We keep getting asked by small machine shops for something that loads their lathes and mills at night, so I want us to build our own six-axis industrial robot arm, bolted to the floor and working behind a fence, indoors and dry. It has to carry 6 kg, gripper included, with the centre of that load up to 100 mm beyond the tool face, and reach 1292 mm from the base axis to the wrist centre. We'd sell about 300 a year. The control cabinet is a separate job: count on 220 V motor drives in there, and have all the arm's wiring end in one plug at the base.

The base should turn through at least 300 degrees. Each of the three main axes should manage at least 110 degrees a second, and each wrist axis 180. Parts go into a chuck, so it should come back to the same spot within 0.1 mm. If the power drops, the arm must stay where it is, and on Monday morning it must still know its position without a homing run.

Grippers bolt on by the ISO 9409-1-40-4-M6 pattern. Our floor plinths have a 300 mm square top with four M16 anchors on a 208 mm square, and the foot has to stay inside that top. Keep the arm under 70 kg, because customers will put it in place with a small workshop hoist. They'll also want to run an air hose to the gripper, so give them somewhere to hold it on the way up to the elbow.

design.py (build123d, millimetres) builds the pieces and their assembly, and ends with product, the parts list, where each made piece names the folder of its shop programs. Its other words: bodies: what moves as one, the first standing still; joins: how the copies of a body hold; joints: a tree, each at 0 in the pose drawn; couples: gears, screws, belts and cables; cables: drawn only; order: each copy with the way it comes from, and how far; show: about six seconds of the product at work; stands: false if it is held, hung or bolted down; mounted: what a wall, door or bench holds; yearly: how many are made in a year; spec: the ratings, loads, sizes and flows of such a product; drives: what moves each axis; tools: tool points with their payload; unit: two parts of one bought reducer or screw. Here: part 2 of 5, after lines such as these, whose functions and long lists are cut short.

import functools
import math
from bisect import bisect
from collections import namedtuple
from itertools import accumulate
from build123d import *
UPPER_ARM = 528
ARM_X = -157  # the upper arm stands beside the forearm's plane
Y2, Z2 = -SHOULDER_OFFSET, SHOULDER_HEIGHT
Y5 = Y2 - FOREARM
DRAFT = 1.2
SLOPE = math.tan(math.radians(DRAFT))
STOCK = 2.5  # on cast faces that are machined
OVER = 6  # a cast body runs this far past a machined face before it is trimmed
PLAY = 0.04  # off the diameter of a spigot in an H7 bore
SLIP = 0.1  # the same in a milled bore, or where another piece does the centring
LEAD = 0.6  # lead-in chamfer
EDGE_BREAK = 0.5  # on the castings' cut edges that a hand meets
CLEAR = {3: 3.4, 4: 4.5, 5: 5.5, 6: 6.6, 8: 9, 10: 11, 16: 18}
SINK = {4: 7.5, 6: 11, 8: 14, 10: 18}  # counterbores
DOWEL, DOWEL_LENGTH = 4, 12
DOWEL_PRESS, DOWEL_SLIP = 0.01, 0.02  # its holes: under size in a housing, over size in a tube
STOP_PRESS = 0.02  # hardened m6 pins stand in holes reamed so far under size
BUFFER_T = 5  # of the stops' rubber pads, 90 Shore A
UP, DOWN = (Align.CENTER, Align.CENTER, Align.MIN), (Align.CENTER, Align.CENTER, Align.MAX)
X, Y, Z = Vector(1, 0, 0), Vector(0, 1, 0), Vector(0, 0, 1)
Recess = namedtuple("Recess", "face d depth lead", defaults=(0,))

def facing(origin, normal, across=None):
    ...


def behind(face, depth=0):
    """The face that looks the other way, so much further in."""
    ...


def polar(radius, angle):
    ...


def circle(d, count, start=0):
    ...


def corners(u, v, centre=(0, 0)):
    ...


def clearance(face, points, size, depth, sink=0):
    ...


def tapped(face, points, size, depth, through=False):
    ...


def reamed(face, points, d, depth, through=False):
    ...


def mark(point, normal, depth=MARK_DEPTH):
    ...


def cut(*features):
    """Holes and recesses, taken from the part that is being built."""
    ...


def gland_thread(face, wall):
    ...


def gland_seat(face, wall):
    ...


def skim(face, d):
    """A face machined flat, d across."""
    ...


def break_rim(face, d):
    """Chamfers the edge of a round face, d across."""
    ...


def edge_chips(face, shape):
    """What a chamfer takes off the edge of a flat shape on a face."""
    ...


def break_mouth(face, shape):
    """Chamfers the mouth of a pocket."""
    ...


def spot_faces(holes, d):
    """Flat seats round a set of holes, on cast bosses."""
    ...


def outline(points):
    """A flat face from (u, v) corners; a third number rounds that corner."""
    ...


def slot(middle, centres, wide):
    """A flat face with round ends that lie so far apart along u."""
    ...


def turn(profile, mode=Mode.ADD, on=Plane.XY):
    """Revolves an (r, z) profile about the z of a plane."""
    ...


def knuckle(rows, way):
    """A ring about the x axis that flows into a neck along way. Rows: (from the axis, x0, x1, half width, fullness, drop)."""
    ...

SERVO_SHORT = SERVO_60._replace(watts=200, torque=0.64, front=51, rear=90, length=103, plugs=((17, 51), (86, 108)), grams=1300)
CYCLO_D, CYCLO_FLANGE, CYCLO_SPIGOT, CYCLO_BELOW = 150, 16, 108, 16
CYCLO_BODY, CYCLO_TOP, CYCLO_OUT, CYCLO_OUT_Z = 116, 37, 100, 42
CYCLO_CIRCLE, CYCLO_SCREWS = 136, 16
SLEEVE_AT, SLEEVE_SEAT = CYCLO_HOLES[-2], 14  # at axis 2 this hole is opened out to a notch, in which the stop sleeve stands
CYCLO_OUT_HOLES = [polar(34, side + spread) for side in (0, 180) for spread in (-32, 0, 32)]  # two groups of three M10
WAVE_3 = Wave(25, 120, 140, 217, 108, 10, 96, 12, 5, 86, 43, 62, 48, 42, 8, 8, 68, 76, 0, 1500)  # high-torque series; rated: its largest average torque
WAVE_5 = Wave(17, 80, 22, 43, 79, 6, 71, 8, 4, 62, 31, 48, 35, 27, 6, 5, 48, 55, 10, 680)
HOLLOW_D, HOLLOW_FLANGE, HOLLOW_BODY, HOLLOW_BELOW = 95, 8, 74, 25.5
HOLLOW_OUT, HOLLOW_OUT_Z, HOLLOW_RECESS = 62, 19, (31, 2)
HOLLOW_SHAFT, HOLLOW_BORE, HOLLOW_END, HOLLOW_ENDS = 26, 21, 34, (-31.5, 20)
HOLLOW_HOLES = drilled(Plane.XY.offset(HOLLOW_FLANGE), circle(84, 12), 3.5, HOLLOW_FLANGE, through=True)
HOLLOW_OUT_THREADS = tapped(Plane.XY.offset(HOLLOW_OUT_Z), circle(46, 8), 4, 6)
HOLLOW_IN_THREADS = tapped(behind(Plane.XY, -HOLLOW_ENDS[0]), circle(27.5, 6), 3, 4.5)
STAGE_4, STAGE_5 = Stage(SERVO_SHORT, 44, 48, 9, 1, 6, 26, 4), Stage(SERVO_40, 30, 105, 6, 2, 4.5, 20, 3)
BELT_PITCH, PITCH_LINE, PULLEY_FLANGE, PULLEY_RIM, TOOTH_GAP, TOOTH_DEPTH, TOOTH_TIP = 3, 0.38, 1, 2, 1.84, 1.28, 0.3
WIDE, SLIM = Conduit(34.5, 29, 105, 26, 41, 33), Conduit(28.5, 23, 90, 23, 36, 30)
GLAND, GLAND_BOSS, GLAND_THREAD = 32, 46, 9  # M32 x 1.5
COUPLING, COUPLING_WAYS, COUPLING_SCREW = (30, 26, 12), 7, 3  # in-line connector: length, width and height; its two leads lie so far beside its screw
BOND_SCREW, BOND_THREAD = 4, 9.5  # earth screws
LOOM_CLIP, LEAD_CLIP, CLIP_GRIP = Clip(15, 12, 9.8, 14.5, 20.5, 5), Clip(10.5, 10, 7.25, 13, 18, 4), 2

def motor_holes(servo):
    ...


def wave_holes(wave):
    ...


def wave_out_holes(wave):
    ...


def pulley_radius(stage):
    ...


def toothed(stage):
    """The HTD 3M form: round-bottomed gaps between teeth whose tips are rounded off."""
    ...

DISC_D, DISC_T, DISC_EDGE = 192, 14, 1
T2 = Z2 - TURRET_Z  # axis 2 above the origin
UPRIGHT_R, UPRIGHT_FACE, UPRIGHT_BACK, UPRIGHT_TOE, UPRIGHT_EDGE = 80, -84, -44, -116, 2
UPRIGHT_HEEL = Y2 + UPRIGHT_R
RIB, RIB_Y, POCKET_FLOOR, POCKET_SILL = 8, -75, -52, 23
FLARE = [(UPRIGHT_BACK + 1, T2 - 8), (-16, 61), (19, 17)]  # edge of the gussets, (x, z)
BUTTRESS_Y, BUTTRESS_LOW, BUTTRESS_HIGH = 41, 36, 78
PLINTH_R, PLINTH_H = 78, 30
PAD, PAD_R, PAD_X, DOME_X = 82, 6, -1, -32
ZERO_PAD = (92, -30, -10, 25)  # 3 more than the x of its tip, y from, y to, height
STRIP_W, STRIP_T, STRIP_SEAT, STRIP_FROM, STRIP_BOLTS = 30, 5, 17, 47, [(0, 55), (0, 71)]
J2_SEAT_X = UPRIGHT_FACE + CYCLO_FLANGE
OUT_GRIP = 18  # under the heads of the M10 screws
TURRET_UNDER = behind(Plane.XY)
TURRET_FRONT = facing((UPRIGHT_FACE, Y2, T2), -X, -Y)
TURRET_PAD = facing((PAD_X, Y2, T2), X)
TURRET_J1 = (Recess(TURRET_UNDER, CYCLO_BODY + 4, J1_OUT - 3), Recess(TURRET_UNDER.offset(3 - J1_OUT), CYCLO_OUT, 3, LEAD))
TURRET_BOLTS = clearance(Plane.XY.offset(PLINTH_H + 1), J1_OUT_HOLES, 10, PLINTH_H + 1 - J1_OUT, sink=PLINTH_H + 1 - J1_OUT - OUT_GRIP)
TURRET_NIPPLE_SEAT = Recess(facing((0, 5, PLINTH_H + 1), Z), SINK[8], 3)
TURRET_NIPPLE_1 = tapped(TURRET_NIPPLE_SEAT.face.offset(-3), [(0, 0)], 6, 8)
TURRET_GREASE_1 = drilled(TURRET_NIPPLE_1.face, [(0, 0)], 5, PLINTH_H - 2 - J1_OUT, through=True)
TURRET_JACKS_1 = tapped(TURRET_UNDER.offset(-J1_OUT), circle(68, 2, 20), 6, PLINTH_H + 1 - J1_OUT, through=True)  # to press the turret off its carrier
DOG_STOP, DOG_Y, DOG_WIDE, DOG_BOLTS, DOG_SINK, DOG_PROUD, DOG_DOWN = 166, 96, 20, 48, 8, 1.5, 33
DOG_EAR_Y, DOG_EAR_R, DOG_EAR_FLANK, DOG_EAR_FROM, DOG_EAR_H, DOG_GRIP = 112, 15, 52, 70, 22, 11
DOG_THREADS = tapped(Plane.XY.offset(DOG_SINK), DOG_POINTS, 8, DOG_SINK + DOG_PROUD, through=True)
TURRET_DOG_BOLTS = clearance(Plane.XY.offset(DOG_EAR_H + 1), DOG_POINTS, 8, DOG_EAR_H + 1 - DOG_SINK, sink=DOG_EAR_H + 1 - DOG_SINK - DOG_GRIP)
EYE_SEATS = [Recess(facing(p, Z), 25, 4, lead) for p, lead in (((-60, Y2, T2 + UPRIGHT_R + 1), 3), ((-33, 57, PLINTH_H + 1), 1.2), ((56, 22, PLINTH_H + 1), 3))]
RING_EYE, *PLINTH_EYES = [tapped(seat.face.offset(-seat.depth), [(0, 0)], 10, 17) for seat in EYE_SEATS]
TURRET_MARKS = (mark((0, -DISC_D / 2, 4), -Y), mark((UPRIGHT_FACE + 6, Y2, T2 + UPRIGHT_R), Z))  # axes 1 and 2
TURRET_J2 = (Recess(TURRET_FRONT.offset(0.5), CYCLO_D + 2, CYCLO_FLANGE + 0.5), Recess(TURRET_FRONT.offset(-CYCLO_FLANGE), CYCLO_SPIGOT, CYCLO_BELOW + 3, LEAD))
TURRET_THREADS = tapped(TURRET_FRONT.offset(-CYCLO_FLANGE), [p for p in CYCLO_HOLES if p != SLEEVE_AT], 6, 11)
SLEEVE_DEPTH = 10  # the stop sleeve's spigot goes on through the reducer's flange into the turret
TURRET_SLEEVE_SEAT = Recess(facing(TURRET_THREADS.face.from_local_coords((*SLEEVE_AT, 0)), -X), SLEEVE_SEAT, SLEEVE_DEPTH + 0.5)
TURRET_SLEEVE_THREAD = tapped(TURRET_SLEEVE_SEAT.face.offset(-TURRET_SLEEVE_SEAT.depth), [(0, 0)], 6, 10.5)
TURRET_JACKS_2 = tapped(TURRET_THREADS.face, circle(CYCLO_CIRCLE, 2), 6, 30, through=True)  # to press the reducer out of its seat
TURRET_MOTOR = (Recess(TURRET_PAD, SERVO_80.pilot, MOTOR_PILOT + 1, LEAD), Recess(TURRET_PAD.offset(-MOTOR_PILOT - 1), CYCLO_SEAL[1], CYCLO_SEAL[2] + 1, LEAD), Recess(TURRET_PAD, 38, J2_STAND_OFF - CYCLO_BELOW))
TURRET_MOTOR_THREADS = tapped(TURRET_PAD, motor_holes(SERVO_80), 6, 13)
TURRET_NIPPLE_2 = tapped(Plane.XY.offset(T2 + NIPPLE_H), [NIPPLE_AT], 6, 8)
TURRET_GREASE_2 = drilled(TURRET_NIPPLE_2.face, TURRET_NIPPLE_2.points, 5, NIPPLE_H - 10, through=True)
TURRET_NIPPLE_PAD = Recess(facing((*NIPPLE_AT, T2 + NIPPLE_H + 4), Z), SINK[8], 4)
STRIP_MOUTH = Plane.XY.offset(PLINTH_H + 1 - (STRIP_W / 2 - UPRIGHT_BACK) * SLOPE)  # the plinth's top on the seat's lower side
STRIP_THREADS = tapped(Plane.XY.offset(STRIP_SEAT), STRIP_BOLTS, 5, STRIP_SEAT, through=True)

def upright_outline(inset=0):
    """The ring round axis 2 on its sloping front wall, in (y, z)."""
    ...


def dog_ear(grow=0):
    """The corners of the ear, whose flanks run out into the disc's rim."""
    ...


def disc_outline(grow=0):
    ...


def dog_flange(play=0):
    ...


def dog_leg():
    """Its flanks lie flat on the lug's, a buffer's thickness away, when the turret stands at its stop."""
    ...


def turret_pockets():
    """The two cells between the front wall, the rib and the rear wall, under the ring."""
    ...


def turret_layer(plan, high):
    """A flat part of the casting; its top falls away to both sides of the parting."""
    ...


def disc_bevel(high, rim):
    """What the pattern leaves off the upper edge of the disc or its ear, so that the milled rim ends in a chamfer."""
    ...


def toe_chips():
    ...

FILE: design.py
@functools.cache
def turret_blank():
    """As cast; it parts at the back of the upright, and all its walls run along x."""
    parting, deep = Plane.YZ.offset(UPRIGHT_BACK), UPRIGHT_BACK - UPRIGHT_FACE
    with BuildPart() as gussets:
        extrude(parting * upright_outline(), FLARE[-1][0] - UPRIGHT_BACK + 1, taper=DRAFT)
        with BuildSketch(Plane.XZ):
            with BuildLine():
                ThreePointArc(*FLARE)
                Polyline(FLARE[-1], (FLARE[-1][0], -3 * OVER), (UPRIGHT_BACK - 1, -3 * OVER), (UPRIGHT_BACK - 1, FLARE[0][1]), FLARE[0])
            make_face()
        extrude(amount=200, both=True, mode=Mode.INTERSECT)
        for cell in turret_pockets():
            extrude(Plane.YZ.offset(UPRIGHT_BACK + 2) * cell, 70, taper=-DRAFT, mode=Mode.SUBTRACT)
    with BuildPart() as base:
        for r, high in ((DISC_D / 2 + STOCK, DISC_T), (PLINTH_R, PLINTH_H + 1)):
            wide, back = r - UPRIGHT_BACK * SLOPE * 1.2, min(r, -UPRIGHT_FACE - 8) if high > DISC_T else r
            with BuildSketch(mode=Mode.PRIVATE) as plan:
                with BuildLine():
                    ThreePointArc(polar(r, 88), (r, 0), polar(r, -88))
                    if high > DISC_T:
                        Polyline(polar(r, -88), (UPRIGHT_BACK, -wide), (-back, -20), (-back, 20), (UPRIGHT_BACK, wide), polar(r, 88))
                    else:
                        Polyline(polar(r, -88), (UPRIGHT_BACK, -wide), polar(r, -145))
                        ThreePointArc(polar(r, -145), (-r, 0), polar(r, 145))
                        Polyline(polar(r, 145), (UPRIGHT_BACK, wide), polar(r, 88))
                make_face()
            add(turret_layer(plan.face(), high))
        root, tip, *_ = dog_ear(STOCK + 0.5)
        crest = (UPRIGHT_BACK, tip[1] + (tip[0] - UPRIGHT_BACK) * SLOPE)
        add(turret_layer(outline([root, tip[:2], crest, (-root[0], root[1])]), DISC_T))
        add(disc_bevel(DISC_T, disc_outline(OVER)), mode=Mode.SUBTRACT)
        side = DOG_BOLTS / 2 + SINK[8]
        add(turret_layer(outline([(side, DOG_EAR_FROM + 2), (side, tip[1] - 4), tip[:2], crest, (UPRIGHT_BACK - 4, crest[1] - 8), (UPRIGHT_BACK - 4, DOG_EAR_FROM - 4), (UPRIGHT_BACK, DOG_EAR_FROM - 5)]), DOG_EAR_H))
        add(disc_bevel(DOG_EAR_H, outline(corners(DISC_D - OVER, DOG_EAR_Y + OVER))), mode=Mode.SUBTRACT)
    with BuildPart() as turret:
        extrude(parting * upright_outline(), -deep, taper=DRAFT)
        fillet([e for e in turret.faces().sort_by(Axis.X)[0].edges() if e.geom_type != GeomType.LINE or e.center().Y < Y2 and e.center().Z > 0], UPRIGHT_EDGE)
        with BuildPart(mode=Mode.PRIVATE) as buttress:
            extrude(parting * outline([(UPRIGHT_HEEL - 4, -OVER), (BUTTRESS_Y, -OVER), (BUTTRESS_Y, BUTTRESS_HIGH, 6), (UPRIGHT_HEEL - 4, BUTTRESS_HIGH)]), -deep, taper=DRAFT)
            extrude(Plane.XZ * outline([(UPRIGHT_FACE, BUTTRESS_LOW), (UPRIGHT_BACK - 10, BUTTRESS_HIGH + 1), (UPRIGHT_FACE - 1, BUTTRESS_HIGH + 1)]), 100, both=True, mode=Mode.SUBTRACT)
        add(buttress.part)
        add(gussets.part)
        add(base.part)
        turn([(0, 0), (UPRIGHT_R - 4, 0), (PAD * 0.62, DOME_X - UPRIGHT_BACK), (0, DOME_X - UPRIGHT_BACK)], on=facing((UPRIGHT_BACK, Y2, T2), X))
        with BuildSketch(parting):
            with Locations((Y2, T2)):
                RectangleRounded(PAD + 2, PAD + 2, PAD_R)
        extrude(amount=PAD_X + STOCK - UPRIGHT_BACK, taper=DRAFT)
        extrude(Plane.YZ.offset(PLINTH_R - 15) * outline([(ZERO_PAD[1], 4), (ZERO_PAD[2], 4), (ZERO_PAD[2], ZERO_PAD[3], 2), (ZERO_PAD[1], ZERO_PAD[3], 2)]), ZERO_PAD[0] - PLINTH_R + 12, taper=DRAFT)
        small = outline([(UPRIGHT_HEEL + 1, POCKET_SILL - 1, 2), (BUTTRESS_Y - RIB, POCKET_SILL - 1, 2), (BUTTRESS_Y - RIB, BUTTRESS_LOW - 3, 2), (UPRIGHT_HEEL + 1, BUTTRESS_LOW - 3, 2)])
        for cell, floor in [*[(c, POCKET_FLOOR) for c in turret_pockets()], (small, UPRIGHT_FACE + 14)]:
            extrude(Plane.YZ.offset(UPRIGHT_FACE - 0.5) * cell, floor - UPRIGHT_FACE, taper=DRAFT, mode=Mode.SUBTRACT)
        seat = CYCLO_FLANGE - STOCK
        turn([(0, 1), (CYCLO_D / 2 - 2, 1), (CYCLO_D / 2 - 3, -seat), (CYCLO_SPIGOT / 2 - STOCK, -seat), (CYCLO_SPIGOT / 2 - STOCK - 1, -seat - CYCLO_BELOW - 3), (0, -seat - CYCLO_BELOW - 3)], Mode.SUBTRACT, TURRET_FRONT)
    return turret.part


def make_turret():
    with BuildPart() as turret:
        add(turret_blank())
        with Locations(TURRET_UNDER):
            Cylinder(DISC_D, 3 * OVER, align=UP, mode=Mode.SUBTRACT)
        for since, high in ((-DISC_D, DISC_T), (dog_ear()[0][1], DOG_EAR_H + 1)):
            with BuildSketch():
                with Locations((0, since)):
                    Rectangle(2 * DISC_D, 2 * DISC_D, align=(Align.CENTER, Align.MIN))
                add(disc_outline(), mode=Mode.SUBTRACT)
            extrude(amount=high, mode=Mode.SUBTRACT)
        chamfer(turret.faces().sort_by(Axis.Z)[0].edges(), EDGE_BREAK)
        add(toe_chips(), mode=Mode.SUBTRACT)
        cut(skim(TURRET_PAD, PAD * 1.45))
        chamfer(turret.edges(Select.NEW), EDGE_BREAK)
        extrude(dog_flange(SLIP), DOG_SINK, dir=Z, mode=Mode.SUBTRACT)
        extrude(Pos(0, 0, STRIP_SEAT) * strip_seat(), PLINTH_H, mode=Mode.SUBTRACT)
        break_mouth(STRIP_MOUTH, strip_seat())
        cut(*TURRET_J1, TURRET_BOLTS, TURRET_NIPPLE_SEAT, TURRET_NIPPLE_1, TURRET_GREASE_1, TURRET_DOG_BOLTS, *TURRET_J2, TURRET_THREADS, TURRET_SLEEVE_SEAT, TURRET_SLEEVE_THREAD,
            *TURRET_MOTOR, TURRET_MOTOR_THREADS, TURRET_NIPPLE_PAD, TURRET_NIPPLE_2, TURRET_GREASE_2, TURRET_JACKS_1, TURRET_JACKS_2, STRIP_THREADS, *EYE_SEATS, RING_EYE, *PLINTH_EYES, *TURRET_MARKS)
    return turret.part


def make_stop_dog():
    with BuildPart() as dog:
        extrude(Pos(0, 0, -DOG_PROUD) * dog_flange(), DOG_SINK + DOG_PROUD, dir=Z)
        extrude(outline(dog_leg()), DOG_DOWN, dir=-Z)
        cut(DOG_THREADS)
    return dog.part


def make_buffer(size):
    with BuildPart() as buffer:
        with BuildSketch():
            RectangleRounded(*size, 1)
        extrude(amount=BUFFER_T)
    return buffer.part


def strip_seat():
    half = STRIP_W / 2 + 0.3
    return outline([(-half, STRIP_FROM - 0.5, 5), (half, STRIP_FROM - 0.5, 5), (half, DOG_EAR_Y + 12), (-half, DOG_EAR_Y + 12)])


STRIP_END, PADDLE_D, PADDLE_HOLE = 320, 46, 22  # the paddle carries the user's hose, and bears 100 N
# The conduits of axes 1 and 2 end in glands in the two flanges of a channel, on a wing of the strip; its y runs with the loom
CHANNEL, CHANNEL_WALL, CHANNEL_GLAND_Z, CHANNEL_AT, CHANNEL_TURN = (50, 70, 50), 6, 27, (60, 172), 145
CHANNEL_SEAT = Pos(*CHANNEL_AT, STRIP_T) * Rot(0, 0, CHANNEL_TURN)
CHANNEL_GLANDS = [gland_thread(facing((0, side * CHANNEL[1] / 2, CHANNEL_GLAND_Z), side * Y), CHANNEL_WALL) for side in (-1, 1)]
CHANNEL_HOLES = clearance(Plane.XY.offset(CHANNEL_WALL), corners(16, 18)[1::2], 6, CHANNEL_WALL)
STRIP_HOLES = clearance(Plane.XY.offset(STRIP_T), STRIP_BOLTS, 5, STRIP_T)


def on_wing(points):
    return [tuple((CHANNEL_SEAT * Pos(*p)).position)[:2] for p in points]


WING_THREADS = tapped(STRIP_HOLES.face, on_wing(CHANNEL_HOLES.points), CHANNEL_HOLES.size, STRIP_T, through=True)


def strip_outline():
    with BuildSketch(mode=Mode.PRIVATE) as strip:
        add(outline([(-STRIP_W / 2, STRIP_FROM, 5), (STRIP_W / 2, STRIP_FROM, 5), (STRIP_W / 2, STRIP_END), (-STRIP_W / 2, STRIP_END)]))
        _, near, *far = on_wing(corners(CHANNEL[0] / 2, CHANNEL[1] / 2))
        add(outline([(0, DOG_EAR_Y + 2), *[(*p, 3) for p in (near, *far)], (0, DOG_EAR_Y + STRIP_W)]))
        with Locations((0, STRIP_END)):
            Circle(PADDLE_D / 2)
            Circle(PADDLE_HOLE / 2, mode=Mode.SUBTRACT)
    return strip.face()


def make_cable_strip():
    with BuildPart() as strip:
        extrude(strip_outline(), STRIP_T, dir=Z)
        cut(STRIP_HOLES, WING_THREADS)
    return strip.part


def make_gland_channel():
    long, wide, high = CHANNEL
    with BuildPart() as channel:
        Box(long, wide, high, align=UP)
        with Locations((0, 0, CHANNEL_WALL)):
            Box(long, wide - 2 * CHANNEL_WALL, high, align=UP, mode=Mode.SUBTRACT)
        cut(*CHANNEL_GLANDS, CHANNEL_HOLES)
    return channel.part


# Stop of axis 2: the sleeve's spigot stands in the reducer's flange and in the turret, and its screw only keeps it there. Tempered to 34 HRC, it springs back from
# the drive's peak and the arm's weight, 12 kN
SLEEVE_D, SLEEVE_LENGTH, SLEEVE_SINK = 19, 20, 5
SLEEVE_SPIGOT = ((SLEEVE_SEAT - SLIP) / 2, -CYCLO_FLANGE - SLEEVE_DEPTH)
SLEEVE_PROFILE = [(CLEAR[6] / 2, SLEEVE_SPIGOT[1]), (*SLEEVE_SPIGOT, LEAD), (SLEEVE_SPIGOT[0], 0), (SLEEVE_D / 2, 0, 0.5), (SLEEVE_D / 2, SLEEVE_LENGTH, 1), (SINK[6] / 2, SLEEVE_LENGTH),
                  (SINK[6] / 2, SLEEVE_LENGTH - SLEEVE_SINK), (CLEAR[6] / 2, SLEEVE_LENGTH - SLEEVE_SINK)]


def make_stop_sleeve():
    with BuildPart() as sleeve:
        turn(SLEEVE_PROFILE)
    return sleeve.part


# ---------------------------------------------------------------- fluted tubes (origin: the middle of the tube)
Tube = namedtuple("Tube", "length flange_d flange neck belly spigot spigot_length wall circle count flute_length flute_depth flute_r")
UPPER_TUBE = Tube(290, 128, 8, 95, 112, 92, 4, 6.5, 112, 16, 184, 2.6, 33)
FORE_TUBE = Tube(413, 102, 6, 78, 96, 76, 3, 4.5, 92, 12, 272, 2.1, 27)
FLUTES, COLLAR = 8, (0.8, 4, 2)  # the collar is where the tool that faces a flange's back ends: its height, length and run-out
FLUTE_START = 180 / FLUTES  # the mould parts between two flutes


def tube_radius(tube, z):
    return tube.belly / 2 - (tube.belly - tube.neck) / 2 * (z / (tube.length / 2 - tube.flange)) ** 2


def tube_holes(tube):
    return circle(tube.circle, tube.count)


def tube_dowel(tube):
    return [polar(tube.circle / 2, 180 / tube.count)]


def tube_ends(tube):
    return [facing(way * tube.length / 2, way, Vector(polar(1, FLUTE_START))) for way in (Z, -Z)]


def tube_drilling(tube):
    return [h for end in tube_ends(tube) for h in (clearance(end, tube_holes(tube), 5, tube.flange), reamed(end, tube_dowel(tube), DOWEL + DOWEL_SLIP, tube.flange, through=True))]


@functools.cache
def tube_barrel(tube):
    reach = tube.length / 2 - tube.flange + 2
    with BuildPart() as barrel:
        with BuildSketch(Plane.XZ):
            with BuildLine():
                ThreePointArc((tube_radius(tube, reach), -reach), (tube.belly / 2, 0), (tube_radius(tube, reach), reach))
                Polyline((tube_radius(tube, reach), reach), (0, reach), (0, -reach), (tube_radius(tube, reach), -reach))
            make_face()
        revolve()
        away, half = tube.belly / 2 + tube.flute_r - tube.flute_depth, tube.flute_length / 2
        heights = [half * k / 10 for k in range(-11, 12)]
        with BuildPart(mode=Mode.PRIVATE) as flute:  # a shallow spindle that runs out at both ends
            with BuildSketch(Plane.XZ):
                with BuildLine():
                    rim = Spline(*[(away - tube_radius(tube, z) + tube.flute_depth * (1 - (z / half) ** 6), z) for z in heights])
                    Polyline(rim @ 1, (0, heights[-1]), (0, heights[0]), rim @ 0)
                make_face()
            revolve()
        with PolarLocations(away, FLUTES, FLUTE_START):
            add(flute.part, mode=Mode.SUBTRACT)
    return barrel.part


@functools.cache
def tube_room(tube):
    mouth, end, reach = tube.neck / 2 - tube.wall, tube.length / 2 + 40, tube.length / 2 - tube.flange
    with BuildPart() as room:
        with BuildSketch(Plane.XZ):
            with BuildLine():
                ThreePointArc((mouth, -reach), (tube.belly / 2 - tube.wall - 1, 0), (mouth, reach))
                Polyline((mouth, reach), (mouth, end), (0, end), (0, -end), (mouth, -end), (mouth, -reach))
            make_face()
        revolve()
    return room.part


def collar_profile(tube):
    end = -tube.flange - COLLAR[1]
    return [(tube.neck / 2 + COLLAR[0], -tube.flange), (tube.neck / 2 + COLLAR[0], end), (tube.neck / 2, end - COLLAR[2]), (0, end - COLLAR[2])]


def tube_end_profile(tube):
    """Flange and spigot, from the flange's joint face."""
    return [(0, tube.spigot_length), (tube.spigot / 2 - PLAY / 2, tube.spigot_length, LEAD), (tube.spigot / 2 - PLAY / 2, 0), (tube.flange_d / 2, 0, 0.3), (tube.flange_d / 2, -tube.flange, EDGE_BREAK),
            *collar_profile(tube)]


def make_tube(tube):
    with BuildPart() as piece:
        add(tube_barrel(tube))
        for end in tube_ends(tube):
            turn(tube_end_profile(tube), on=end)
        add(tube_room(tube), mode=Mode.SUBTRACT)
        cut(*tube_drilling(tube))
    return piece.part


def make_upper_tube():
    return make_tube(UPPER_TUBE)


def make_forearm_tube():
    return make_tube(FORE_TUBE)


def tube_seat(tube, face, depth):
    """Spigot bore, threads and dowel hole for a tube's flange; the face's x lies on a flute."""
    return (Recess(face, tube.spigot, tube.spigot_length + 0.5, LEAD), tapped(face, tube_holes(tube), 5, depth), reamed(face, [(x, -y) for x, y in tube_dowel(tube)], DOWEL - DOWEL_PRESS, DOWEL_LENGTH - tube.flange + 1))


# ---------------------------------------------------------------- shoulder housing (origin: axis 2, under the upper tube)
SHOULDER_TOP = 124
NECK_R = UPPER_TUBE.flange_d / 2
SHOULDER_ROWS = [(0, -38, 44, 80, 3), (25, -38, 46, 77, 3), (50, -40, 54, 69, 2.6), (72, -53, 62, 64.5, 2.2), (95, -NECK_R, NECK_R, NECK_R, 2), (SHOULDER_TOP + OVER, -NECK_R, NECK_R, NECK_R, 2)]
SHOULDER_ROOM = [(0, -23, 27, 71, 4), (25, -24, 27, 68, 4), (50, -29, 32, 60, 3.4), (72, -43, 39, 56, 2.5), (92, -52, 46, 54, 2), (104, -46, 46, 46, 2)]
SHOULDER_MOUTH, SHOULDER_HUB = 104, 113
J2_OUT_X = J2_SEAT_X - CYCLO_OUT_Z - ARM_X
SHOULDER_FACE = facing((J2_OUT_X + 3, 0, 0), X)
SHOULDER_RELIEF = Recess(SHOULDER_FACE.offset(20), CYCLO_BODY + 3, 20)
SHOULDER_SPIGOT = Recess(SHOULDER_FACE, CYCLO_OUT, 3, LEAD)
SHOULDER_BOLTS = clearance(facing((J2_OUT_X - OUT_GRIP - 7, 0, 0), -X), CYCLO_OUT_HOLES, 10, OUT_GRIP + 7, sink=7)
SHOULDER_END = facing((0, 0, SHOULDER_TOP), Z, Y)
SHOULDER_SEAT = tube_seat(UPPER_TUBE, SHOULDER_END, 10)
SHOULDER_OUTLET_SEAT = Recess(SHOULDER_BOLTS.face, SINK[6], SHOULDER_BOLTS.sink)  # grease that the nipple puts in on the motor's side leaves here, after passing through the reducer
SHOULDER_OUTLET = tapped(SHOULDER_BOLTS.face.offset(-SHOULDER_BOLTS.sink), [(0, 0)], 6, OUT_GRIP, through=True)
SHOULDER_MARK = mark((NECK_R + 1, 0, UPRIGHT_R + 5), X, 6)  # a pin in it points at the turret's mark
GLAND_X, GLAND_Y = 28, 66
SHOULDER_GLAND = facing((GLAND_X, GLAND_Y, 84), Y)
SHOULDER_GLAND_SEAT = gland_seat(SHOULDER_GLAND, 32)
# The stop sleeve runs in a track that is milled between two cast lugs; the rubber pads on these touch it at the two angles of axis 2
SHOULDER_STOPS, SHOULDER_BUFFER, TRACK_R, TRACK_CORNER, LUG_HIGH = (122, -72), (14, 14), UPRIGHT_R + 1, 5.5, 16
SHOULDER_LUGS = [([(0, 50), (50, 51, 3), (50, 61, 3), (14, 79), (0, 79.5)], 40), ([(0, -28), (70, -29.5, 4), (61, -51), (36, -70.5, 8), (0, -71.5)], 8)]  # as cast: the outline in (y, z), and the x of its root
LUG_TOPS = Recess(SHOULDER_FACE.offset(LUG_HIGH + 4), 2 * TRACK_R, 4)  # they pass over the reducer's screws
RIM_WAY = Plane(Rot(-60, 0, 0) * Rot(0, 0, 40)).y_dir
SHOULDER_RIM_THREAD = tapped(facing(Vector(-22, *polar(71.5, -60)) + RIM_WAY * 3, RIM_WAY, RIM_WAY.cross(X)), [(0, 0)], 5, 15, through=True)


def lug_flanks():
    """The faces that the pads lie on; the origin of each is where it meets the sleeve, at the foot of the lug."""
    sleeve = math.degrees(math.atan2(SLEEVE_AT[1], -SLEEVE_AT[0]))
    ways = [Vector(0, *polar(1, sleeve - stop)) for stop in SHOULDER_STOPS]
    return [facing(SHOULDER_FACE.origin + way * CYCLO_CIRCLE / 2 - X.cross(way) * side * (SLEEVE_D / 2 + BUFFER_T), X.cross(way) * side, way) for way, side in zip(ways, (1, -1))]


def sleeve_track():
    """From one lug's flank round the front to the other's, in (y, z)."""
    upper, lower = ([tuple(flank.from_local_coords((u, 0)))[1:] for u in (-SLEEVE_D - 4, TRACK_R)] for flank in lug_flanks())
    with BuildSketch(mode=Mode.PRIVATE) as track:
        add(outline([*upper, (-3 * TRACK_R, 0), *lower[::-1]]))
        Circle(TRACK_R, mode=Mode.INTERSECT)
        fillet([v for v in vertices() if v.X > -TRACK_R / 2 and abs(v.Y) > 1], TRACK_CORNER)
    return track.face()


def gland_boss(face, length):
    with Locations(face.offset(STOCK)):
        Cone(GLAND_BOSS / 2 + length * 0.05, GLAND_BOSS / 2, length, align=DOWN)


def shoulder_lugs():
    with BuildPart(mode=Mode.PRIVATE) as lugs:
        for plan, root in SHOULDER_LUGS:
            extrude(Plane.YZ.offset(root) * outline(plan), SHOULDER_FACE.origin.X + LUG_HIGH + OVER / 2 - root, dir=X)
    return lugs.part


@functools.cache
def shoulder_body():
    with BuildPart() as body:
        add(knuckle(SHOULDER_ROWS, Z))
        turn([(0, -24), (SHOULDER_HUB / 2 + 3, -24), (SHOULDER_HUB / 2, -6), (SHOULDER_HUB / 2, OVER), (0, OVER)], on=SHOULDER_FACE)
        gland_boss(SHOULDER_GLAND, 40)
        add(shoulder_lugs())
    return body.part


@functools.cache
def shoulder_room():
    with BuildPart() as room:
        add(knuckle(SHOULDER_ROOM, Z))
        with Locations((0, 0, SHOULDER_ROOM[-1][0] - 6)):
            Cylinder(UPPER_TUBE.spigot / 2 - 3, 60, align=UP)
        with Locations(facing((-10, 0, 0), -X)):
            Cylinder(SHOULDER_MOUTH / 2, 75, align=UP)
        with Locations(SHOULDER_GLAND.offset(-GLAND_Y)):
            Cone(WIDE.bore / 2 - 3, WIDE.bore / 2, GLAND_Y / 2 + 2, align=UP)
    return room.part


def make_shoulder_housing():
    with BuildPart() as housing:
        add(shoulder_body())
        add(shoulder_room(), mode=Mode.SUBTRACT)
        extrude(SHOULDER_FACE * sleeve_track(), LUG_HIGH + OVER, dir=X, mode=Mode.SUBTRACT)
        cut(skim(SHOULDER_END, 2 * NECK_R + 20), LUG_TOPS, SHOULDER_RELIEF, SHOULDER_SPIGOT, SHOULDER_BOLTS, *SHOULDER_SEAT, *SHOULDER_GLAND_SEAT, SHOULDER_RIM_THREAD, SHOULDER_OUTLET_SEAT, SHOULDER_OUTLET, SHOULDER_MARK)
        break_rim(SHOULDER_END, 2 * NECK_R)
        break_rim(SHOULDER_GLAND, GLAND_BOSS)
    return housing.part


# ---------------------------------------------------------------- elbow bracket (origin: axis 3, over the upper tube)
BRACKET_DOWN = UPPER_ARM - SHOULDER_TOP - UPPER_TUBE.length
BRACKET_ROWS = [(0, -21, 39, 71, 6, 9), (25, -24, 41, 70, 5, 8), (48, -39, 48, 68, 3.2, 4), (64, -55, 57, 65, 2.3, 1), (78, -NECK_R, NECK_R, NECK_R, 2, 0), (BRACKET_DOWN + OVER, -NECK_R, NECK_R, NECK_R, 2, 0)]
BRACKET_MOUTH, BRACKET_CHIN, MOUTH_FLARE = 57.5, (45, -25), 3  # radius round the motor; radius and height of the scoop under it; degrees
J3_BACK_X = 11
BRACKET_WALL = facing((J3_BACK_X + WAVE_3.flange, 0, 0), -X)
BRACKET_SEAT = (Recess(BRACKET_WALL.offset(STOCK + 0.5), WAVE_3.d + 2, STOCK + 0.5), Recess(BRACKET_WALL, WAVE_3.body, 36, LEAD))
BRACKET_THREADS = tapped(BRACKET_WALL, wave_holes(WAVE_3), WAVE_3.screw, 10.5)
BRACKET_END = facing((0, 0, -BRACKET_DOWN), -Z, Y)
BRACKET_TUBE_SEAT = tube_seat(UPPER_TUBE, BRACKET_END, 10)
BRACKET_GLAND = facing((GLAND_X, GLAND_Y, -81), Y)
BRACKET_GLAND_SEAT = gland_seat(BRACKET_GLAND, 36)
BRACKET_CLIP_WAY = Plane(Rot(0, 0, 156) * Rot(0, -32, 0)).x_dir  # square to the skin beside the scoop
BRACKET_CLIP_THREAD = tapped(facing((-41.5, 41, -57), BRACKET_CLIP_WAY, BRACKET_CLIP_WAY.cross(Z)), [(0, 0)], 4, 10)  # spare, for the user's hose clip
MARK_ANGLE = 126  # of the marks of axes 3 and 4, from the rear or the far side, over the top
BRACKET_MARK = mark((BRACKET_ROWS[0][2] + 1, *polar(50, MARK_ANGLE)), X, 7)  # a pin in it points at the elbow's mark
# Stop of axis 3: the elbow's lug meets a buffer at the foot of the post. The post springs back from the drive's peak and the forearm's weight, 5 kN, and bends from 16 kN, before its seat gives.
POST_X, POST_R, POST_TIP = 55, 57, (12, 22)
POST_SHANK, POST_BUFFER, POST_BOSS = (16, 30), (20, 12), 26  # diameters and lengths
POST_FACE = facing((POST_X, 0, -POST_R), X)
POST_SEAT = Recess(POST_FACE.offset(10), POST_BOSS + 2, 10)
POST_HOLE = reamed(POST_FACE, [(0, 0)], *POST_SHANK)
POST_PROFILE = [(0, -POST_SHANK[1]), ((POST_SHANK[0] - PLAY) / 2, -POST_SHANK[1], LEAD), ((POST_SHANK[0] - PLAY) / 2, 0, 0.3), (POST_TIP[0] / 2, 0), (POST_TIP[0] / 2, POST_TIP[1], 0.5), (0, POST_TIP[1])]
POST_BUFFER_PROFILE = [((POST_TIP[0] + SLIP) / 2, 0), (POST_BUFFER[0] / 2, 0), (POST_BUFFER[0] / 2, POST_BUFFER[1], 0.5), ((POST_TIP[0] + SLIP) / 2, POST_BUFFER[1], 0.5)]


@functools.cache
def bracket_body():
    with BuildPart() as body:
        add(knuckle(BRACKET_ROWS, -Z))
        gland_boss(BRACKET_GLAND, 40)
        with Locations(POST_FACE.offset(STOCK)):
            Cylinder(POST_BOSS / 2, POST_SHANK[1], align=DOWN)
    return body.part


@functools.cache
def bracket_room():
    floor = BRACKET_WALL.origin.X - STOCK
    lean = math.degrees(math.asin((BRACKET_MOUTH - BRACKET_CHIN[0]) / -BRACKET_CHIN[1]))
    high, low = Vector(polar(BRACKET_MOUTH, -lean)), Vector(0, BRACKET_CHIN[1]) + Vector(polar(BRACKET_CHIN[0], -lean))
    with BuildPart() as room:
        with BuildSketch(Plane.YZ.offset(floor)):
            with BuildLine():
                ThreePointArc(high, (0, BRACKET_MOUTH), (-high.X, high.Y))
                Line((-high.X, high.Y), (-low.X, low.Y))
                ThreePointArc((-low.X, low.Y), (0, BRACKET_CHIN[1] - BRACKET_CHIN[0]), low)
                Line(low, high)
            make_face()
        extrude(amount=BRACKET_ROWS[1][1] - floor, taper=-MOUTH_FLARE)
        extrude(room.faces().sort_by(Axis.X)[0], 70)
        with Locations(facing((0, 0, 0), X)):
            Cylinder(WAVE_3.body / 2 - 3, 75, align=UP)
        mouth = UPPER_TUBE.spigot / 2 - 3
        turn([(0, -79), (53, -79, 3), (53, -90), (mouth, -98), (mouth, -BRACKET_DOWN - 35), (0, -BRACKET_DOWN - 35)])
        extrude(Pos(0, 0, -85) * outline([(floor, 24), (-39, 24, 16), (-39, -24, 16), (floor, -24)]), 30)  # the motor's leads go down here
        with Locations(BRACKET_GLAND.offset(-GLAND_Y)):
            Cylinder(SLIM.bore / 2 + 2, GLAND_Y / 2, align=UP)
    return room.part


def make_elbow_bracket():
    with BuildPart() as bracket:
        add(bracket_body())
        add(bracket_room(), mode=Mode.SUBTRACT)
        cut(skim(BRACKET_END, 2 * NECK_R + 20), *BRACKET_SEAT, BRACKET_THREADS, *BRACKET_TUBE_SEAT, *BRACKET_GLAND_SEAT, BRACKET_CLIP_THREAD, POST_SEAT, POST_HOLE, BRACKET_MARK)
        break_rim(BRACKET_END, 2 * NECK_R)
        break_rim(BRACKET_GLAND, GLAND_BOSS)
    return bracket.part


def make_stop_post():
    with BuildPart() as post:
        turn(POST_PROFILE)
    return post.part


def make_post_buffer():
    with BuildPart() as buffer:
        turn(POST_BUFFER_PROFILE)
    return buffer.part


# ---------------------------------------------------------------- elbow housing (origin: where axes 3 and 4 cross)
BARREL_R, BARREL_WALL, BARREL_TAIL, BARREL_SHOULDER, BARREL_FRONT, NOSE_R = 60, 7, 35, -35, -80, 54
STUB_R, STUB_ROOM, STUB_BLEND, STUB_GRIP = 44, 32, 8, 19
J3_OUT_X = ARM_X + J3_BACK_X + WAVE_3.out_z
LUG_REACH, LUG_H = 60, 21
TOP_BOSSES = [(12, 24), (-32, 28)]  # (y, diameter): seats for the user's hose clamps
TOP_BOSS_Z = 65
# The J4 motor lies beside the axis, in a pod on the far side, with its belt and its plugs toward the pod's cover
J4_BACK_Y, J4_MOTOR_Y, J4_MOTOR_Z = -62, 0, 9
J4_MOTOR_X = math.sqrt(STAGE_4.centres ** 2 - J4_MOTOR_Z ** 2)
POD_X, POD_Y, POD_HALF, POD_R, POD_WALL, POD_RIM, POD_SCREWS_Y, CAP_T = (7, 94), (-45, 144), 44, 18, 5, 8, (-75, 0, 75), 2

# The cables come in by a gland in the tail's end wall. The wrist's two couplings stand on a web in the tail, and lie with the earth screw under a cap in its near side
TAIL_X, TAIL_Y, TAIL_Z, TAIL_HALF, TAIL_R, TAIL_SCREWS_Y = -52, 65, 11, 36, 14, (-24, 24)
PORT_X, PORT_Y, PORT_WALL, WEB_X, WEB_Y, WEB_WIDE = -8, POD_Y[1] - 2, 9, 3, 93, 18
# The motor's adapter is an angle. Its foot slides along x under a pad in the pod's roof, and two screws in a slot clamp it from outside, while 60 N pull the belt tight
MOUNT_LEGS, MOUNT_T, MOUNT_WIDE, MOUNT_OFF, MOUNT_Y, MOUNT_SCREWS_X, MOUNT_SLIDE, MOUNT_SLOT = (65, 30), 8, 60, 28, -17, (-8, 20), 2.5, 6
MOUNT_TENON = 2  # it stands on the milled foot between the screws, runs in their slot, and keeps the motor's shaft parallel to axis 4
MOUNT_MIDDLE, MOUNT_SPAN = (sum(MOUNT_SCREWS_X) / 2, 0), MOUNT_SCREWS_X[1] - MOUNT_SCREWS_X[0]
MOUNT_BACK, PAD_X0, PAD_Y, PAD_RUN = MOUNT_OFF + MOUNT_T - MOUNT_TENON, 16, (-26, -1), 18  # the last: how far the milled room reaches under the pad
# Stop of axis 4: a steel finger lies in a slot across the nose, and meets a hardened pin in the roll ring. It springs back from the drive's peak, and bends in a hit at speed
FINGER_ANGLE, FINGER_R, FINGER_WIDE, FINGER_TIP, FINGER_T, FINGER_SCREW_R = 15, (38.5, 47.5, 69), 14, 6, 6, 61
NOSE_BOSS = (71, -62, 32)  # round the finger: how far it reaches in x, y and z
STUB_FACE = facing((J3_OUT_X - 2, 0, 0), -X)
NOSE_FACE = facing((0, BARREL_FRONT, 0), -Y)
POD_FACE = facing((POD_X[1], sum(POD_Y) / 2, J4_MOTOR_Z), X)
TAIL_FACE = facing((TAIL_X, (TAIL_Y + POD_Y[1]) / 2, TAIL_Z), -X)
PORT_FACE = facing((PORT_X, PORT_Y, TAIL_Z), Y)
MOUNT_FACE = facing((J4_MOTOR_X, MOUNT_Y, J4_MOTOR_Z + POD_HALF - 1.5), Z)
MOUNT_MOUTH = MOUNT_FACE.offset(J4_MOTOR_Z + POD_HALF - MOUNT_FACE.origin.Z)
FINGER_FACE = facing((0, BARREL_FRONT + FINGER_T, 0), -Y, X.rotate(Axis.Y, -FINGER_ANGLE))
STUB_SPIGOT = Recess(STUB_FACE, WAVE_3.out, 2, 0.5)
STUB_BOLTS = clearance(facing((J3_OUT_X + STUB_GRIP, 0, 0), X), wave_out_holes(WAVE_3), WAVE_3.out_screw, STUB_GRIP)
STUB_SEATS = spot_faces(STUB_BOLTS, 15)
NOSE_DEPTH = J4_BACK_Y - BARREL_FRONT
NOSE_SEAT = (Recess(NOSE_FACE, HOLLOW_D + 2 * SLIP, NOSE_DEPTH, LEAD), Recess(NOSE_FACE.offset(-NOSE_DEPTH), HOLLOW_BODY + PLAY, HOLLOW_BELOW + 5, LEAD))
NOSE_THREADS = tapped(NOSE_SEAT[1].face, HOLLOW_HOLES.points, 3, 9)
FINGER_THREAD = tapped(FINGER_FACE, [(FINGER_SCREW_R, 0)], 5, 8)
POD_THREADS, TAIL_THREADS = (tapped(face, [(y, side * (half - POD_RIM / 2 - 0.5)) for y in along for side in (1, -1)], 3, 7) for face, half, along in ((POD_FACE, POD_HALF, POD_SCREWS_Y), (TAIL_FACE, TAIL_HALF, TAIL_SCREWS_Y)))
PORT_SEAT = gland_seat(PORT_FACE, PORT_WALL)
BOSS_THREADS = tapped(Plane.XY.offset(TOP_BOSS_Z), [(0, y) for y, _ in TOP_BOSSES], 5, 7)
MOUNT_SEATS = [(x, 0) for x in MOUNT_SCREWS_X]
MOUNT_GRIP, MOUNT_SEAT = MOUNT_FACE.origin.Z - J4_MOTOR_Z - MOUNT_BACK, 16  # the roof under the screws, and the width of their washers' seat
ELBOW_COUPLING_THREADS = tapped(facing((WEB_X, WEB_Y, TAIL_Z), -X), [(0, side * (COUPLING[1] + 1) / 2) for side in (-1, 1)], COUPLING_SCREW, POD_X[0] + POD_WALL - WEB_X, through=True)
ELBOW_BOND_THREAD = tapped(facing((-36, 121, -9), -X), [(0, 0)], BOND_SCREW, BOND_THREAD)
ELBOW_CLIP_THREAD = tapped(facing((-LOOM_CLIP.high, 35, 0), X, -Z), [(LOOM_CLIP.screw_at, 0)], LOOM_CLIP.screw, 10)  # the clip holds the wrist's leads on axis 4, behind the sleeve
TAIL_SEATS, CLIP_SEAT = [*spot_faces(ELBOW_COUPLING_THREADS, 18), *spot_faces(ELBOW_BOND_THREAD, 14)], spot_faces(ELBOW_CLIP_THREAD, 18)[0]
NOSE_MARK_Y, NOSE_MARK_R = -76, 55.2
ELBOW_MARKS = [mark(Vector(-80, *polar(STUB_R, MARK_ANGLE)), Vector(0, *polar(1, MARK_ANGLE))),
               *[mark(way * NOSE_MARK_R + Y * NOSE_MARK_Y, way) for way in (Vector(u, 0, v) for u, v in (polar(1, MARK_ANGLE), polar(1, 180 - MARK_ANGLE)))]]


def pod_outline(inset=0):
    return outline([(*p, POD_R - inset) for p in corners((POD_Y[1] - POD_Y[0]) / 2 - inset, POD_HALF - inset)])


def tail_outline(inset=0):
    return outline([(*p, TAIL_R - inset) for p in corners((POD_Y[1] - TAIL_Y) / 2 - inset, TAIL_HALF - inset)])


def pad_room():
    """What the mill clears under the pad, on the pod's face."""
    return slot((sum(PAD_Y) / 2 - POD_FACE.origin.Y, MOUNT_BACK - PAD_RUN / 2), PAD_Y[1] - PAD_Y[0] + 2, PAD_RUN)


def finger_slot():
    return slot(((FINGER_R[0] + NOSE_BOSS[0] + FINGER_WIDE / 2) / 2, 0), NOSE_BOSS[0] + FINGER_WIDE / 2 - FINGER_R[0], FINGER_WIDE + 2 * SLIP)


def washer_seat():
    return slot(MOUNT_MIDDLE, MOUNT_SPAN + 2 * MOUNT_SLIDE, MOUNT_SEAT)


def slot_mouth():
    """The part of the roof's slot that lies open between the washers."""
    return slot(MOUNT_MIDDLE, MOUNT_SPAN / 2, MOUNT_SLOT)


def nose_outline():
    """The nose's finished face, with the boss of the stop finger."""
    reach, _, high = NOSE_BOSS
    with BuildSketch(mode=Mode.PRIVATE) as nose:
        Circle(NOSE_R)
        add(outline([(0, 0), (reach, 0), (reach - high * SLOPE, high), (0, high)]))
    return nose.face()


def stub_outline():
    """The stub's finished face, with its stop lug."""
    reach = LUG_REACH - LUG_H * SLOPE
    with BuildSketch(mode=Mode.PRIVATE) as stub:
        Circle(STUB_R)
        add(outline([(0, LUG_H / 2), (-reach, LUG_H / 2), (-LUG_REACH, 0), (-reach, -LUG_H / 2), (0, -LUG_H / 2)]))
    return stub.face()


def elbow_cell(face, shape, inner, front):
    """The pod or the tail, from its open face to an inner x; its ends lean in from the parting."""
    with BuildPart(mode=Mode.PRIVATE) as cell:
        left, right = sorted((inner, 2 * face.origin.X))
        extrude(outline([(left, front), (right, front), (right, POD_Y[1]), (left, POD_Y[1])]), BARREL_R, both=True, taper=DRAFT)
        extrude(face.offset(OVER) * shape, abs(face.origin.X - inner) + 2 * OVER, dir=-face.z_dir, mode=Mode.INTERSECT)
    return cell.part


@functools.cache
def elbow_body():
    with BuildPart() as body:
        with BuildSketch():
            with BuildLine():
                dome = CenterArc((0, BARREL_TAIL), BARREL_R, 90, -90)
                side = Line(dome @ 1, (BARREL_R, BARREL_SHOULDER))
                nose = TangentArc(side @ 1, (NOSE_R, BARREL_FRONT), tangent=(0, -1))
                Polyline(nose @ 1, (NOSE_R, BARREL_FRONT - OVER), (0, BARREL_FRONT - OVER), dome @ 0)
            make_face()
        revolve(axis=Axis.Y)
        with Locations(STUB_FACE.offset(OVER)):
            Cylinder(STUB_R, OVER - STUB_FACE.origin.X, align=DOWN)
        fillet(body.edges(Select.NEW), STUB_BLEND)
        add(elbow_cell(POD_FACE, pod_outline(-0.1), POD_X[0], POD_Y[0]))
        add(elbow_cell(TAIL_FACE, tail_outline(-0.1), POD_X[0] + POD_WALL, TAIL_Y))
        extrude(outline([(40, BARREL_FRONT - OVER), (NOSE_BOSS[0], BARREL_FRONT - OVER), (*NOSE_BOSS[:2], 4), (40, NOSE_BOSS[1] + 4)]), NOSE_BOSS[2], dir=Z, taper=DRAFT)
        for y, d in TOP_BOSSES:
            with Locations((0, y, TOP_BOSS_Z)):
                Cone(d / 2 + 1, d / 2, 15, align=DOWN)
        x = STUB_FACE.origin.X - OVER
        extrude(outline([(x + 1, -30), (x + 1, -LUG_REACH), (-50, -LUG_REACH), (-40, -30)]), LUG_H / 2, both=True, taper=2 * DRAFT)
    return body.part


@functools.cache
def elbow_room():
    r, front, bore, beside = BARREL_R - BARREL_WALL, J4_BACK_Y + 10, HOLLOW_BODY / 2 - 3, POD_X[0] + POD_WALL
    with BuildPart() as room:
        with BuildSketch():
            with BuildLine():
                dome = CenterArc((0, BARREL_TAIL), r, 90, -90)
                Polyline(dome @ 1, (r, front + 4), (r - 4, front), (0, front), dome @ 0)
            make_face()
        revolve(axis=Axis.Y)
        floor = J3_OUT_X + STUB_GRIP + 2
        turn([(0, floor), (STUB_ROOM, floor, 2), (STUB_ROOM, 0), (0, 0)], on=facing((0, 0, 0), X))
        for face, shape, inner in ((POD_FACE, pod_outline, beside), (TAIL_FACE, tail_outline, beside + 2)):
            extrude(face.offset(-POD_RIM - 2) * shape(POD_WALL), abs(face.origin.X - inner) - POD_RIM - 2, dir=-face.z_dir)
            extrude(face.offset(35) * shape(POD_RIM), 50, dir=-face.z_dir)
        seat = NOSE_SEAT[1].face
        turn([(0, 0), (49, 0), (49, J4_BACK_Y - front), (43, -HOLLOW_BELOW), (0, -HOLLOW_BELOW)], Mode.SUBTRACT, seat)
        pad = outline([(PAD_X0, PAD_Y[0]), (POD_X[1] - POD_RIM, PAD_Y[0]), (POD_X[1] - POD_RIM, PAD_Y[1]), (PAD_X0, PAD_Y[1])])
        extrude(Pos(0, 0, J4_MOTOR_Z + MOUNT_BACK - STOCK) * pad, BARREL_R, dir=Z, mode=Mode.SUBTRACT)
        with Locations((beside, WEB_Y, TAIL_Z)):
            Box(POD_WALL + 1, WEB_WIDE, 2 * TAIL_HALF, align=(Align.MAX, Align.CENTER, Align.CENTER), mode=Mode.SUBTRACT)
        with Locations(PORT_FACE.offset(-PORT_WALL)):
            Cone(GLAND_BOSS / 2 + 3, GLAND_BOSS / 2 + 5, PORT_WALL, align=UP, mode=Mode.SUBTRACT)
        for holes, root, tip, long in ((ELBOW_COUPLING_THREADS, 8.5, 8, 8), (ELBOW_CLIP_THREAD, 9, 7, 48)):
            with Locations(holes.face.offset(STOCK)), Locations(*holes.points):
                Cone(root, tip, long, align=DOWN, mode=Mode.SUBTRACT)
        with BuildSketch(ELBOW_BOND_THREAD.face.offset(STOCK)):
            SlotCenterPoint((0, 7), (0, 0), 11)
        extrude(amount=-BOND_THREAD - 2 * STOCK - 2, mode=Mode.SUBTRACT)
        turn([(0, -HOLLOW_BELOW - 8), (bore, -HOLLOW_BELOW - 8), (bore, STOCK), (HOLLOW_D / 2 - 3, STOCK), (HOLLOW_D / 2 - 3, NOSE_DEPTH + 40), (0, NOSE_DEPTH + 40)], on=seat)
    return room.part


def make_elbow_housing():
    with BuildPart() as housing:
        add(elbow_body())
        add(elbow_room(), mode=Mode.SUBTRACT)
        extrude(TAIL_FACE * tail_outline(-2), 2 * OVER, dir=-X, mode=Mode.SUBTRACT)
        extrude(POD_FACE * pad_room(), POD_X[1] - PAD_X0 + 2, dir=-X, mode=Mode.SUBTRACT)
        extrude(FINGER_FACE * finger_slot(), FINGER_T + OVER, dir=-Y, mode=Mode.SUBTRACT)
        extrude(MOUNT_FACE * washer_seat(), OVER, dir=Z, mode=Mode.SUBTRACT)
        break_mouth(MOUNT_MOUTH, washer_seat())
        with BuildSketch(MOUNT_FACE), Locations(MOUNT_MIDDLE):
            SlotCenterToCenter(MOUNT_SPAN + 2 * MOUNT_SLIDE, MOUNT_SLOT)
        extrude(amount=-MOUNT_GRIP, mode=Mode.SUBTRACT)
        break_mouth(MOUNT_FACE, slot_mouth())
        cut(skim(STUB_FACE, 2 * LUG_REACH + 10), skim(NOSE_FACE, 2 * NOSE_BOSS[0] + 20), skim(POD_FACE, 250), STUB_SPIGOT, *STUB_SEATS, STUB_BOLTS, *NOSE_SEAT, NOSE_THREADS, FINGER_THREAD, POD_THREADS, TAIL_THREADS, *PORT_SEAT,
            BOSS_THREADS, *TAIL_SEATS, CLIP_SEAT, ELBOW_COUPLING_THREADS, ELBOW_BOND_THREAD, ELBOW_CLIP_THREAD, *ELBOW_MARKS)
        add([edge_chips(NOSE_FACE, nose_outline()), edge_chips(STUB_FACE, stub_outline())], mode=Mode.SUBTRACT)
    return housing.part


TAIL_HOLES, POD_HOLES = (clearance(Plane.XY.offset(CAP_T), holes.points, 3, CAP_T) for holes in (TAIL_THREADS, POD_THREADS))
FINGER_HOLE = clearance(Plane.XY.offset(FINGER_T), FINGER_THREAD.points, FINGER_THREAD.size, FINGER_T)


def make_stop_finger():
    tip, root, end = FINGER_R
    half = [(tip, FINGER_TIP / 2, 0.5), (root, FINGER_TIP / 2, 1.5), (root, FINGER_WIDE / 2, 1), (end, FINGER_WIDE / 2, 2)]
    with BuildPart() as finger:
        extrude(outline([*half, *[(u, -v, r) for u, v, r in reversed(half)]]), FINGER_T)
        cut(FINGER_HOLE)
    return finger.part


def make_elbow_cap():
    with BuildPart() as cap:
        extrude(tail_outline(), CAP_T)
        cut(TAIL_HOLES)
    return cap.part


def make_pod_cover():
    with BuildPart() as cover:
        extrude(pod_outline(), CAP_T)
        cut(POD_HOLES)
    return cover.part


MOUNT_FOOT = facing((0, MOUNT_BACK, J4_MOTOR_Y - MOUNT_Y), Y)
MOUNT_THREADS = tapped(MOUNT_FOOT, MOUNT_SEATS, 5, MOUNT_BACK - MOUNT_OFF, through=True)
MOUNT_PILOT = Recess(behind(Plane.XY), SERVO_SHORT.pilot, MOUNT_T + 1, LEAD)
MOUNT_MOTOR_THREADS = tapped(MOUNT_PILOT.face, motor_holes(SERVO_SHORT), SERVO_SHORT.screw, MOUNT_T, through=True)


def tenon_outline():
    return outline(corners((MOUNT_SPAN - MOUNT_SLOT) / 2, (MOUNT_SLOT - PLAY) / 2, MOUNT_MIDDLE))


def make_j4_adapter():
    """The motor's face is z = 0, and the foot lies at +y."""
    low = MOUNT_BACK + MOUNT_TENON - MOUNT_LEGS[0]
    with BuildPart() as adapter:
        extrude(Plane.YZ * outline([(low, 0), (MOUNT_BACK, 0), (MOUNT_BACK, MOUNT_LEGS[1]), (MOUNT_OFF, MOUNT_LEGS[1]), (MOUNT_OFF, MOUNT_T), (low, MOUNT_T)]), MOUNT_WIDE / 2, both=True)
        extrude(MOUNT_FOOT * tenon_outline(), MOUNT_TENON, dir=Y)
        chamfer(adapter.edges().group_by(Axis.Y)[-1], EDGE_BREAK)
        cut(MOUNT_PILOT, MOUNT_MOTOR_THREADS, MOUNT_THREADS)
    return adapter.part


# The pulley on the J4 reducer's hollow input is a stock one, bored and drilled to order; its origin is that input's end face.
# Its one flange is at the front and the motor pulley's at the rear, so that the belt is guided both ways and still slides on
RIM_HUB, RIM_HUB_D, RIM_WEB, RIM_LENGTH, RIM_POCKET = 4.5, 38, 4, 12, 34
RIM_HOLES = clearance(Plane.XY.offset(RIM_WEB), HOLLOW_IN_THREADS.points, 3, RIM_WEB)


def make_j4_pulley():
    with BuildPart() as pulley:
        extrude(toothed(STAGE_4), RIM_LENGTH)
        Cylinder(pulley_radius(STAGE_4) + PULLEY_RIM, PULLEY_FLANGE, align=UP)
        Cylinder(RIM_HUB_D / 2, RIM_HUB, align=DOWN)
        Hole(HOLLOW_BORE / 2)
        cut(Recess(behind(Plane.XY, RIM_HUB), HOLLOW_END + PLAY, RIM_HUB, 0.4), Recess(Plane.XY.offset(RIM_LENGTH), RIM_POCKET, RIM_LENGTH - RIM_WEB), RIM_HOLES)
    return pulley.part


# ---------------------------------------------------------------- roll ring and cable sleeve (origin: the J4 reducer's output face)
ROLL_D, ROLL_T, ROLL_WEB, ROLL_POCKET, ROLL_SPIGOT = 108, 17, 6.5, 58, 1.8
ROLL_PIN, ROLL_PIN_LENGTH, ROLL_PIN_PROUD, ROLL_PIN_R = 6, 20, 7, 42.5  # opposite the stop finger
SLEEVE_OD, SLEEVE_ID, SLEEVE_PILOT, SLEEVE_COLLAR, SLEEVE_REACH = 19, 17, (22, 2), (38, 2.5), 68  # it turns with the forearm, 1 clear of the reducer's input
SLEEVE_BEAD, SLEEVE_MOUTH = (20.6, 4), 1.5  # the rear end is as large as will pass through that input, and its mouth is flared with this radius
ROLL_FACE = Plane.XY.offset(ROLL_T)
ROLL_SEAT = tube_seat(FORE_TUBE, ROLL_FACE, 11.5)
ROLL_PROFILE = [(SLEEVE_PILOT[0] / 2, SLEEVE_PILOT[1]), (HOLLOW_SHAFT / 2 + 0.5, SLEEVE_PILOT[1]), (HOLLOW_SHAFT / 2 + 0.5, -ROLL_SPIGOT), ((HOLLOW_RECESS[0] - PLAY) / 2, -ROLL_SPIGOT, 0.4), ((HOLLOW_RECESS[0] - PLAY) / 2, 0),
                (ROLL_D / 2, 0, 0.3), (ROLL_D / 2, ROLL_T, 0.5), (FORE_TUBE.spigot / 2, ROLL_T, LEAD), (FORE_TUBE.spigot / 2, ROLL_T - ROLL_SEAT[0].depth), (ROLL_POCKET / 2, ROLL_T - ROLL_SEAT[0].depth), (ROLL_POCKET / 2, ROLL_WEB),
                (SLEEVE_PILOT[0] / 2, ROLL_WEB, 0.5)]
ROLL_BOLTS = clearance(Plane.XY.offset(ROLL_WEB), HOLLOW_OUT_THREADS.points, HOLLOW_OUT_THREADS.size, ROLL_WEB)
ROLL_PIN_HOLE = reamed(behind(Plane.XY), [polar(ROLL_PIN_R, 180 - FINGER_ANGLE)], ROLL_PIN - STOP_PRESS, ROLL_PIN_LENGTH - ROLL_PIN_PROUD)
SLEEVE_THREADS = tapped(ROLL_BOLTS.face, circle(32, 2, 22.5), 3, 4.3)
ROLL_MARK = mark(Vector(*polar(ROLL_D / 2, 180 - MARK_ANGLE), 8), Vector(polar(1, 180 - MARK_ANGLE)))
LINER_TOP, BEAD_TOP = ROLL_WEB + SLEEVE_COLLAR[1], SLEEVE_BEAD[1] - SLEEVE_REACH
LINER_PROFILE = [(SLEEVE_ID / 2, -SLEEVE_REACH), (SLEEVE_BEAD[0] / 2, -SLEEVE_REACH), (SLEEVE_BEAD[0] / 2, BEAD_TOP), (SLEEVE_OD / 2, BEAD_TOP), (SLEEVE_OD / 2, SLEEVE_PILOT[1]), ((SLEEVE_PILOT[0] - SLIP) / 2, SLEEVE_PILOT[1], 0.4),
                 ((SLEEVE_PILOT[0] - SLIP) / 2, ROLL_WEB), (SLEEVE_COLLAR[0] / 2, ROLL_WEB), (SLEEVE_COLLAR[0] / 2, LINER_TOP), (SLEEVE_ID / 2, LINER_TOP, 1.5)]
LINER_HOLES = clearance(Plane.XY.offset(LINER_TOP), SLEEVE_THREADS.points, 3, SLEEVE_COLLAR[1])
TUBE_ROOT_Y = Y2 + J4_BACK_Y - HOLLOW_OUT_Z - ROLL_T


def make_roll_ring():
    with BuildPart() as ring:
        turn(ROLL_PROFILE)
        cut(ROLL_BOLTS, *ROLL_SEAT[1:], ROLL_PIN_HOLE, SLEEVE_THREADS, ROLL_MARK)
    return ring.part


def make_cable_sleeve():
    with BuildPart() as sleeve:
        turn(LINER_PROFILE)
        fillet(sleeve.edges().group_by(Axis.Z)[0].sort_by(SortBy.RADIUS)[0], SLEEVE_MOUTH)
        cut(LINER_HOLES)
    return sleeve.part


# ---------------------------------------------------------------- wrist fork (origin: the wrist centre)
CHEEK_R, BELT_CENTRES, FORK_EDGE, GAP_EDGE = 50, STAGE_5.centres, 1.2, 2.5
CHEEK_NEAR, CHEEK_FAR, CHEEK_GAP, BRIDGE_Y = -94, 77, 42, 70
FORK_WALL, FORK_RING, COVER_LIP, COVER_LUG = 4, 16, (3.5, 4), (9, 12)  # lip and lugs: width and depth
NEAR_FLOOR, NEAR_WALL, SHELF_Y, FAR_FLOOR = -70, -60, 88, 54  # the J5 motor's shelf, and the top of the bearing's boss
FORK_END = TUBE_ROOT_Y - FORE_TUBE.length - Y5
COVER_R, COVER_T, COVER_TIP, COVER_PAIRS = 46, 1.5, 45, (26.5, 41)
COVER_SCREWS = [(-COVER_TIP, 0), (BELT_CENTRES + COVER_TIP, 0), *corners(*COVER_PAIRS, (BELT_CENTRES / 2, 0))]
EAR_X, EAR_R, EAR_Y, EAR_ROUND = (50, 59), 12, -44, 4
J5_BACK_X, J5_MARK_R = -68, 52.5  # with the wrist straight, a pin through the ear enters the tilt body
TRUNNION_BEARING = (50, 65, 7)
NEAR_FACE, FAR_FACE = facing((CHEEK_NEAR, 0, 0), -X), facing((CHEEK_FAR, 0, 0), X)
FORK_FACE = facing((0, FORK_END, 0), Y)
J5_SEAT = facing((J5_BACK_X + WAVE_5.flange, 0, 0), -X)
PLATE_SEAT = facing((NEAR_FLOOR + 2, BELT_CENTRES, 0), -X)
FORK_J5 = (Recess(J5_SEAT.offset(STOCK + 0.5), WAVE_5.d + 1, STOCK + 0.5), Recess(J5_SEAT, WAVE_5.body, 21, LEAD), Recess(PLATE_SEAT.offset(3), WAVE_5.d + 1, 3))
FORK_THREADS = tapped(J5_SEAT, wave_holes(WAVE_5), WAVE_5.screw, 10.5)
MOTOR_PLATE_D, MOTOR_PLATE_T, MOTOR_PLATE_SLIDE = 76, 3, 1.5
PLATE_THREADS = tapped(PLATE_SEAT, corners(9, 29), 4, NEAR_WALL - NEAR_FLOOR - 2, through=True)
BEARING_X = FAR_FLOOR - 8
FORK_BEARING = (Recess(facing((FAR_FLOOR, 0, 0), X), TRUNNION_BEARING[1] + PLAY / 2, FAR_FLOOR - BEARING_X + 0.5, LEAD), Recess(facing((FAR_FLOOR, 0, 0), X), WAVE_5.body + 0.5, FAR_FLOOR - CHEEK_GAP + 1))  # G7: the outer ring slides
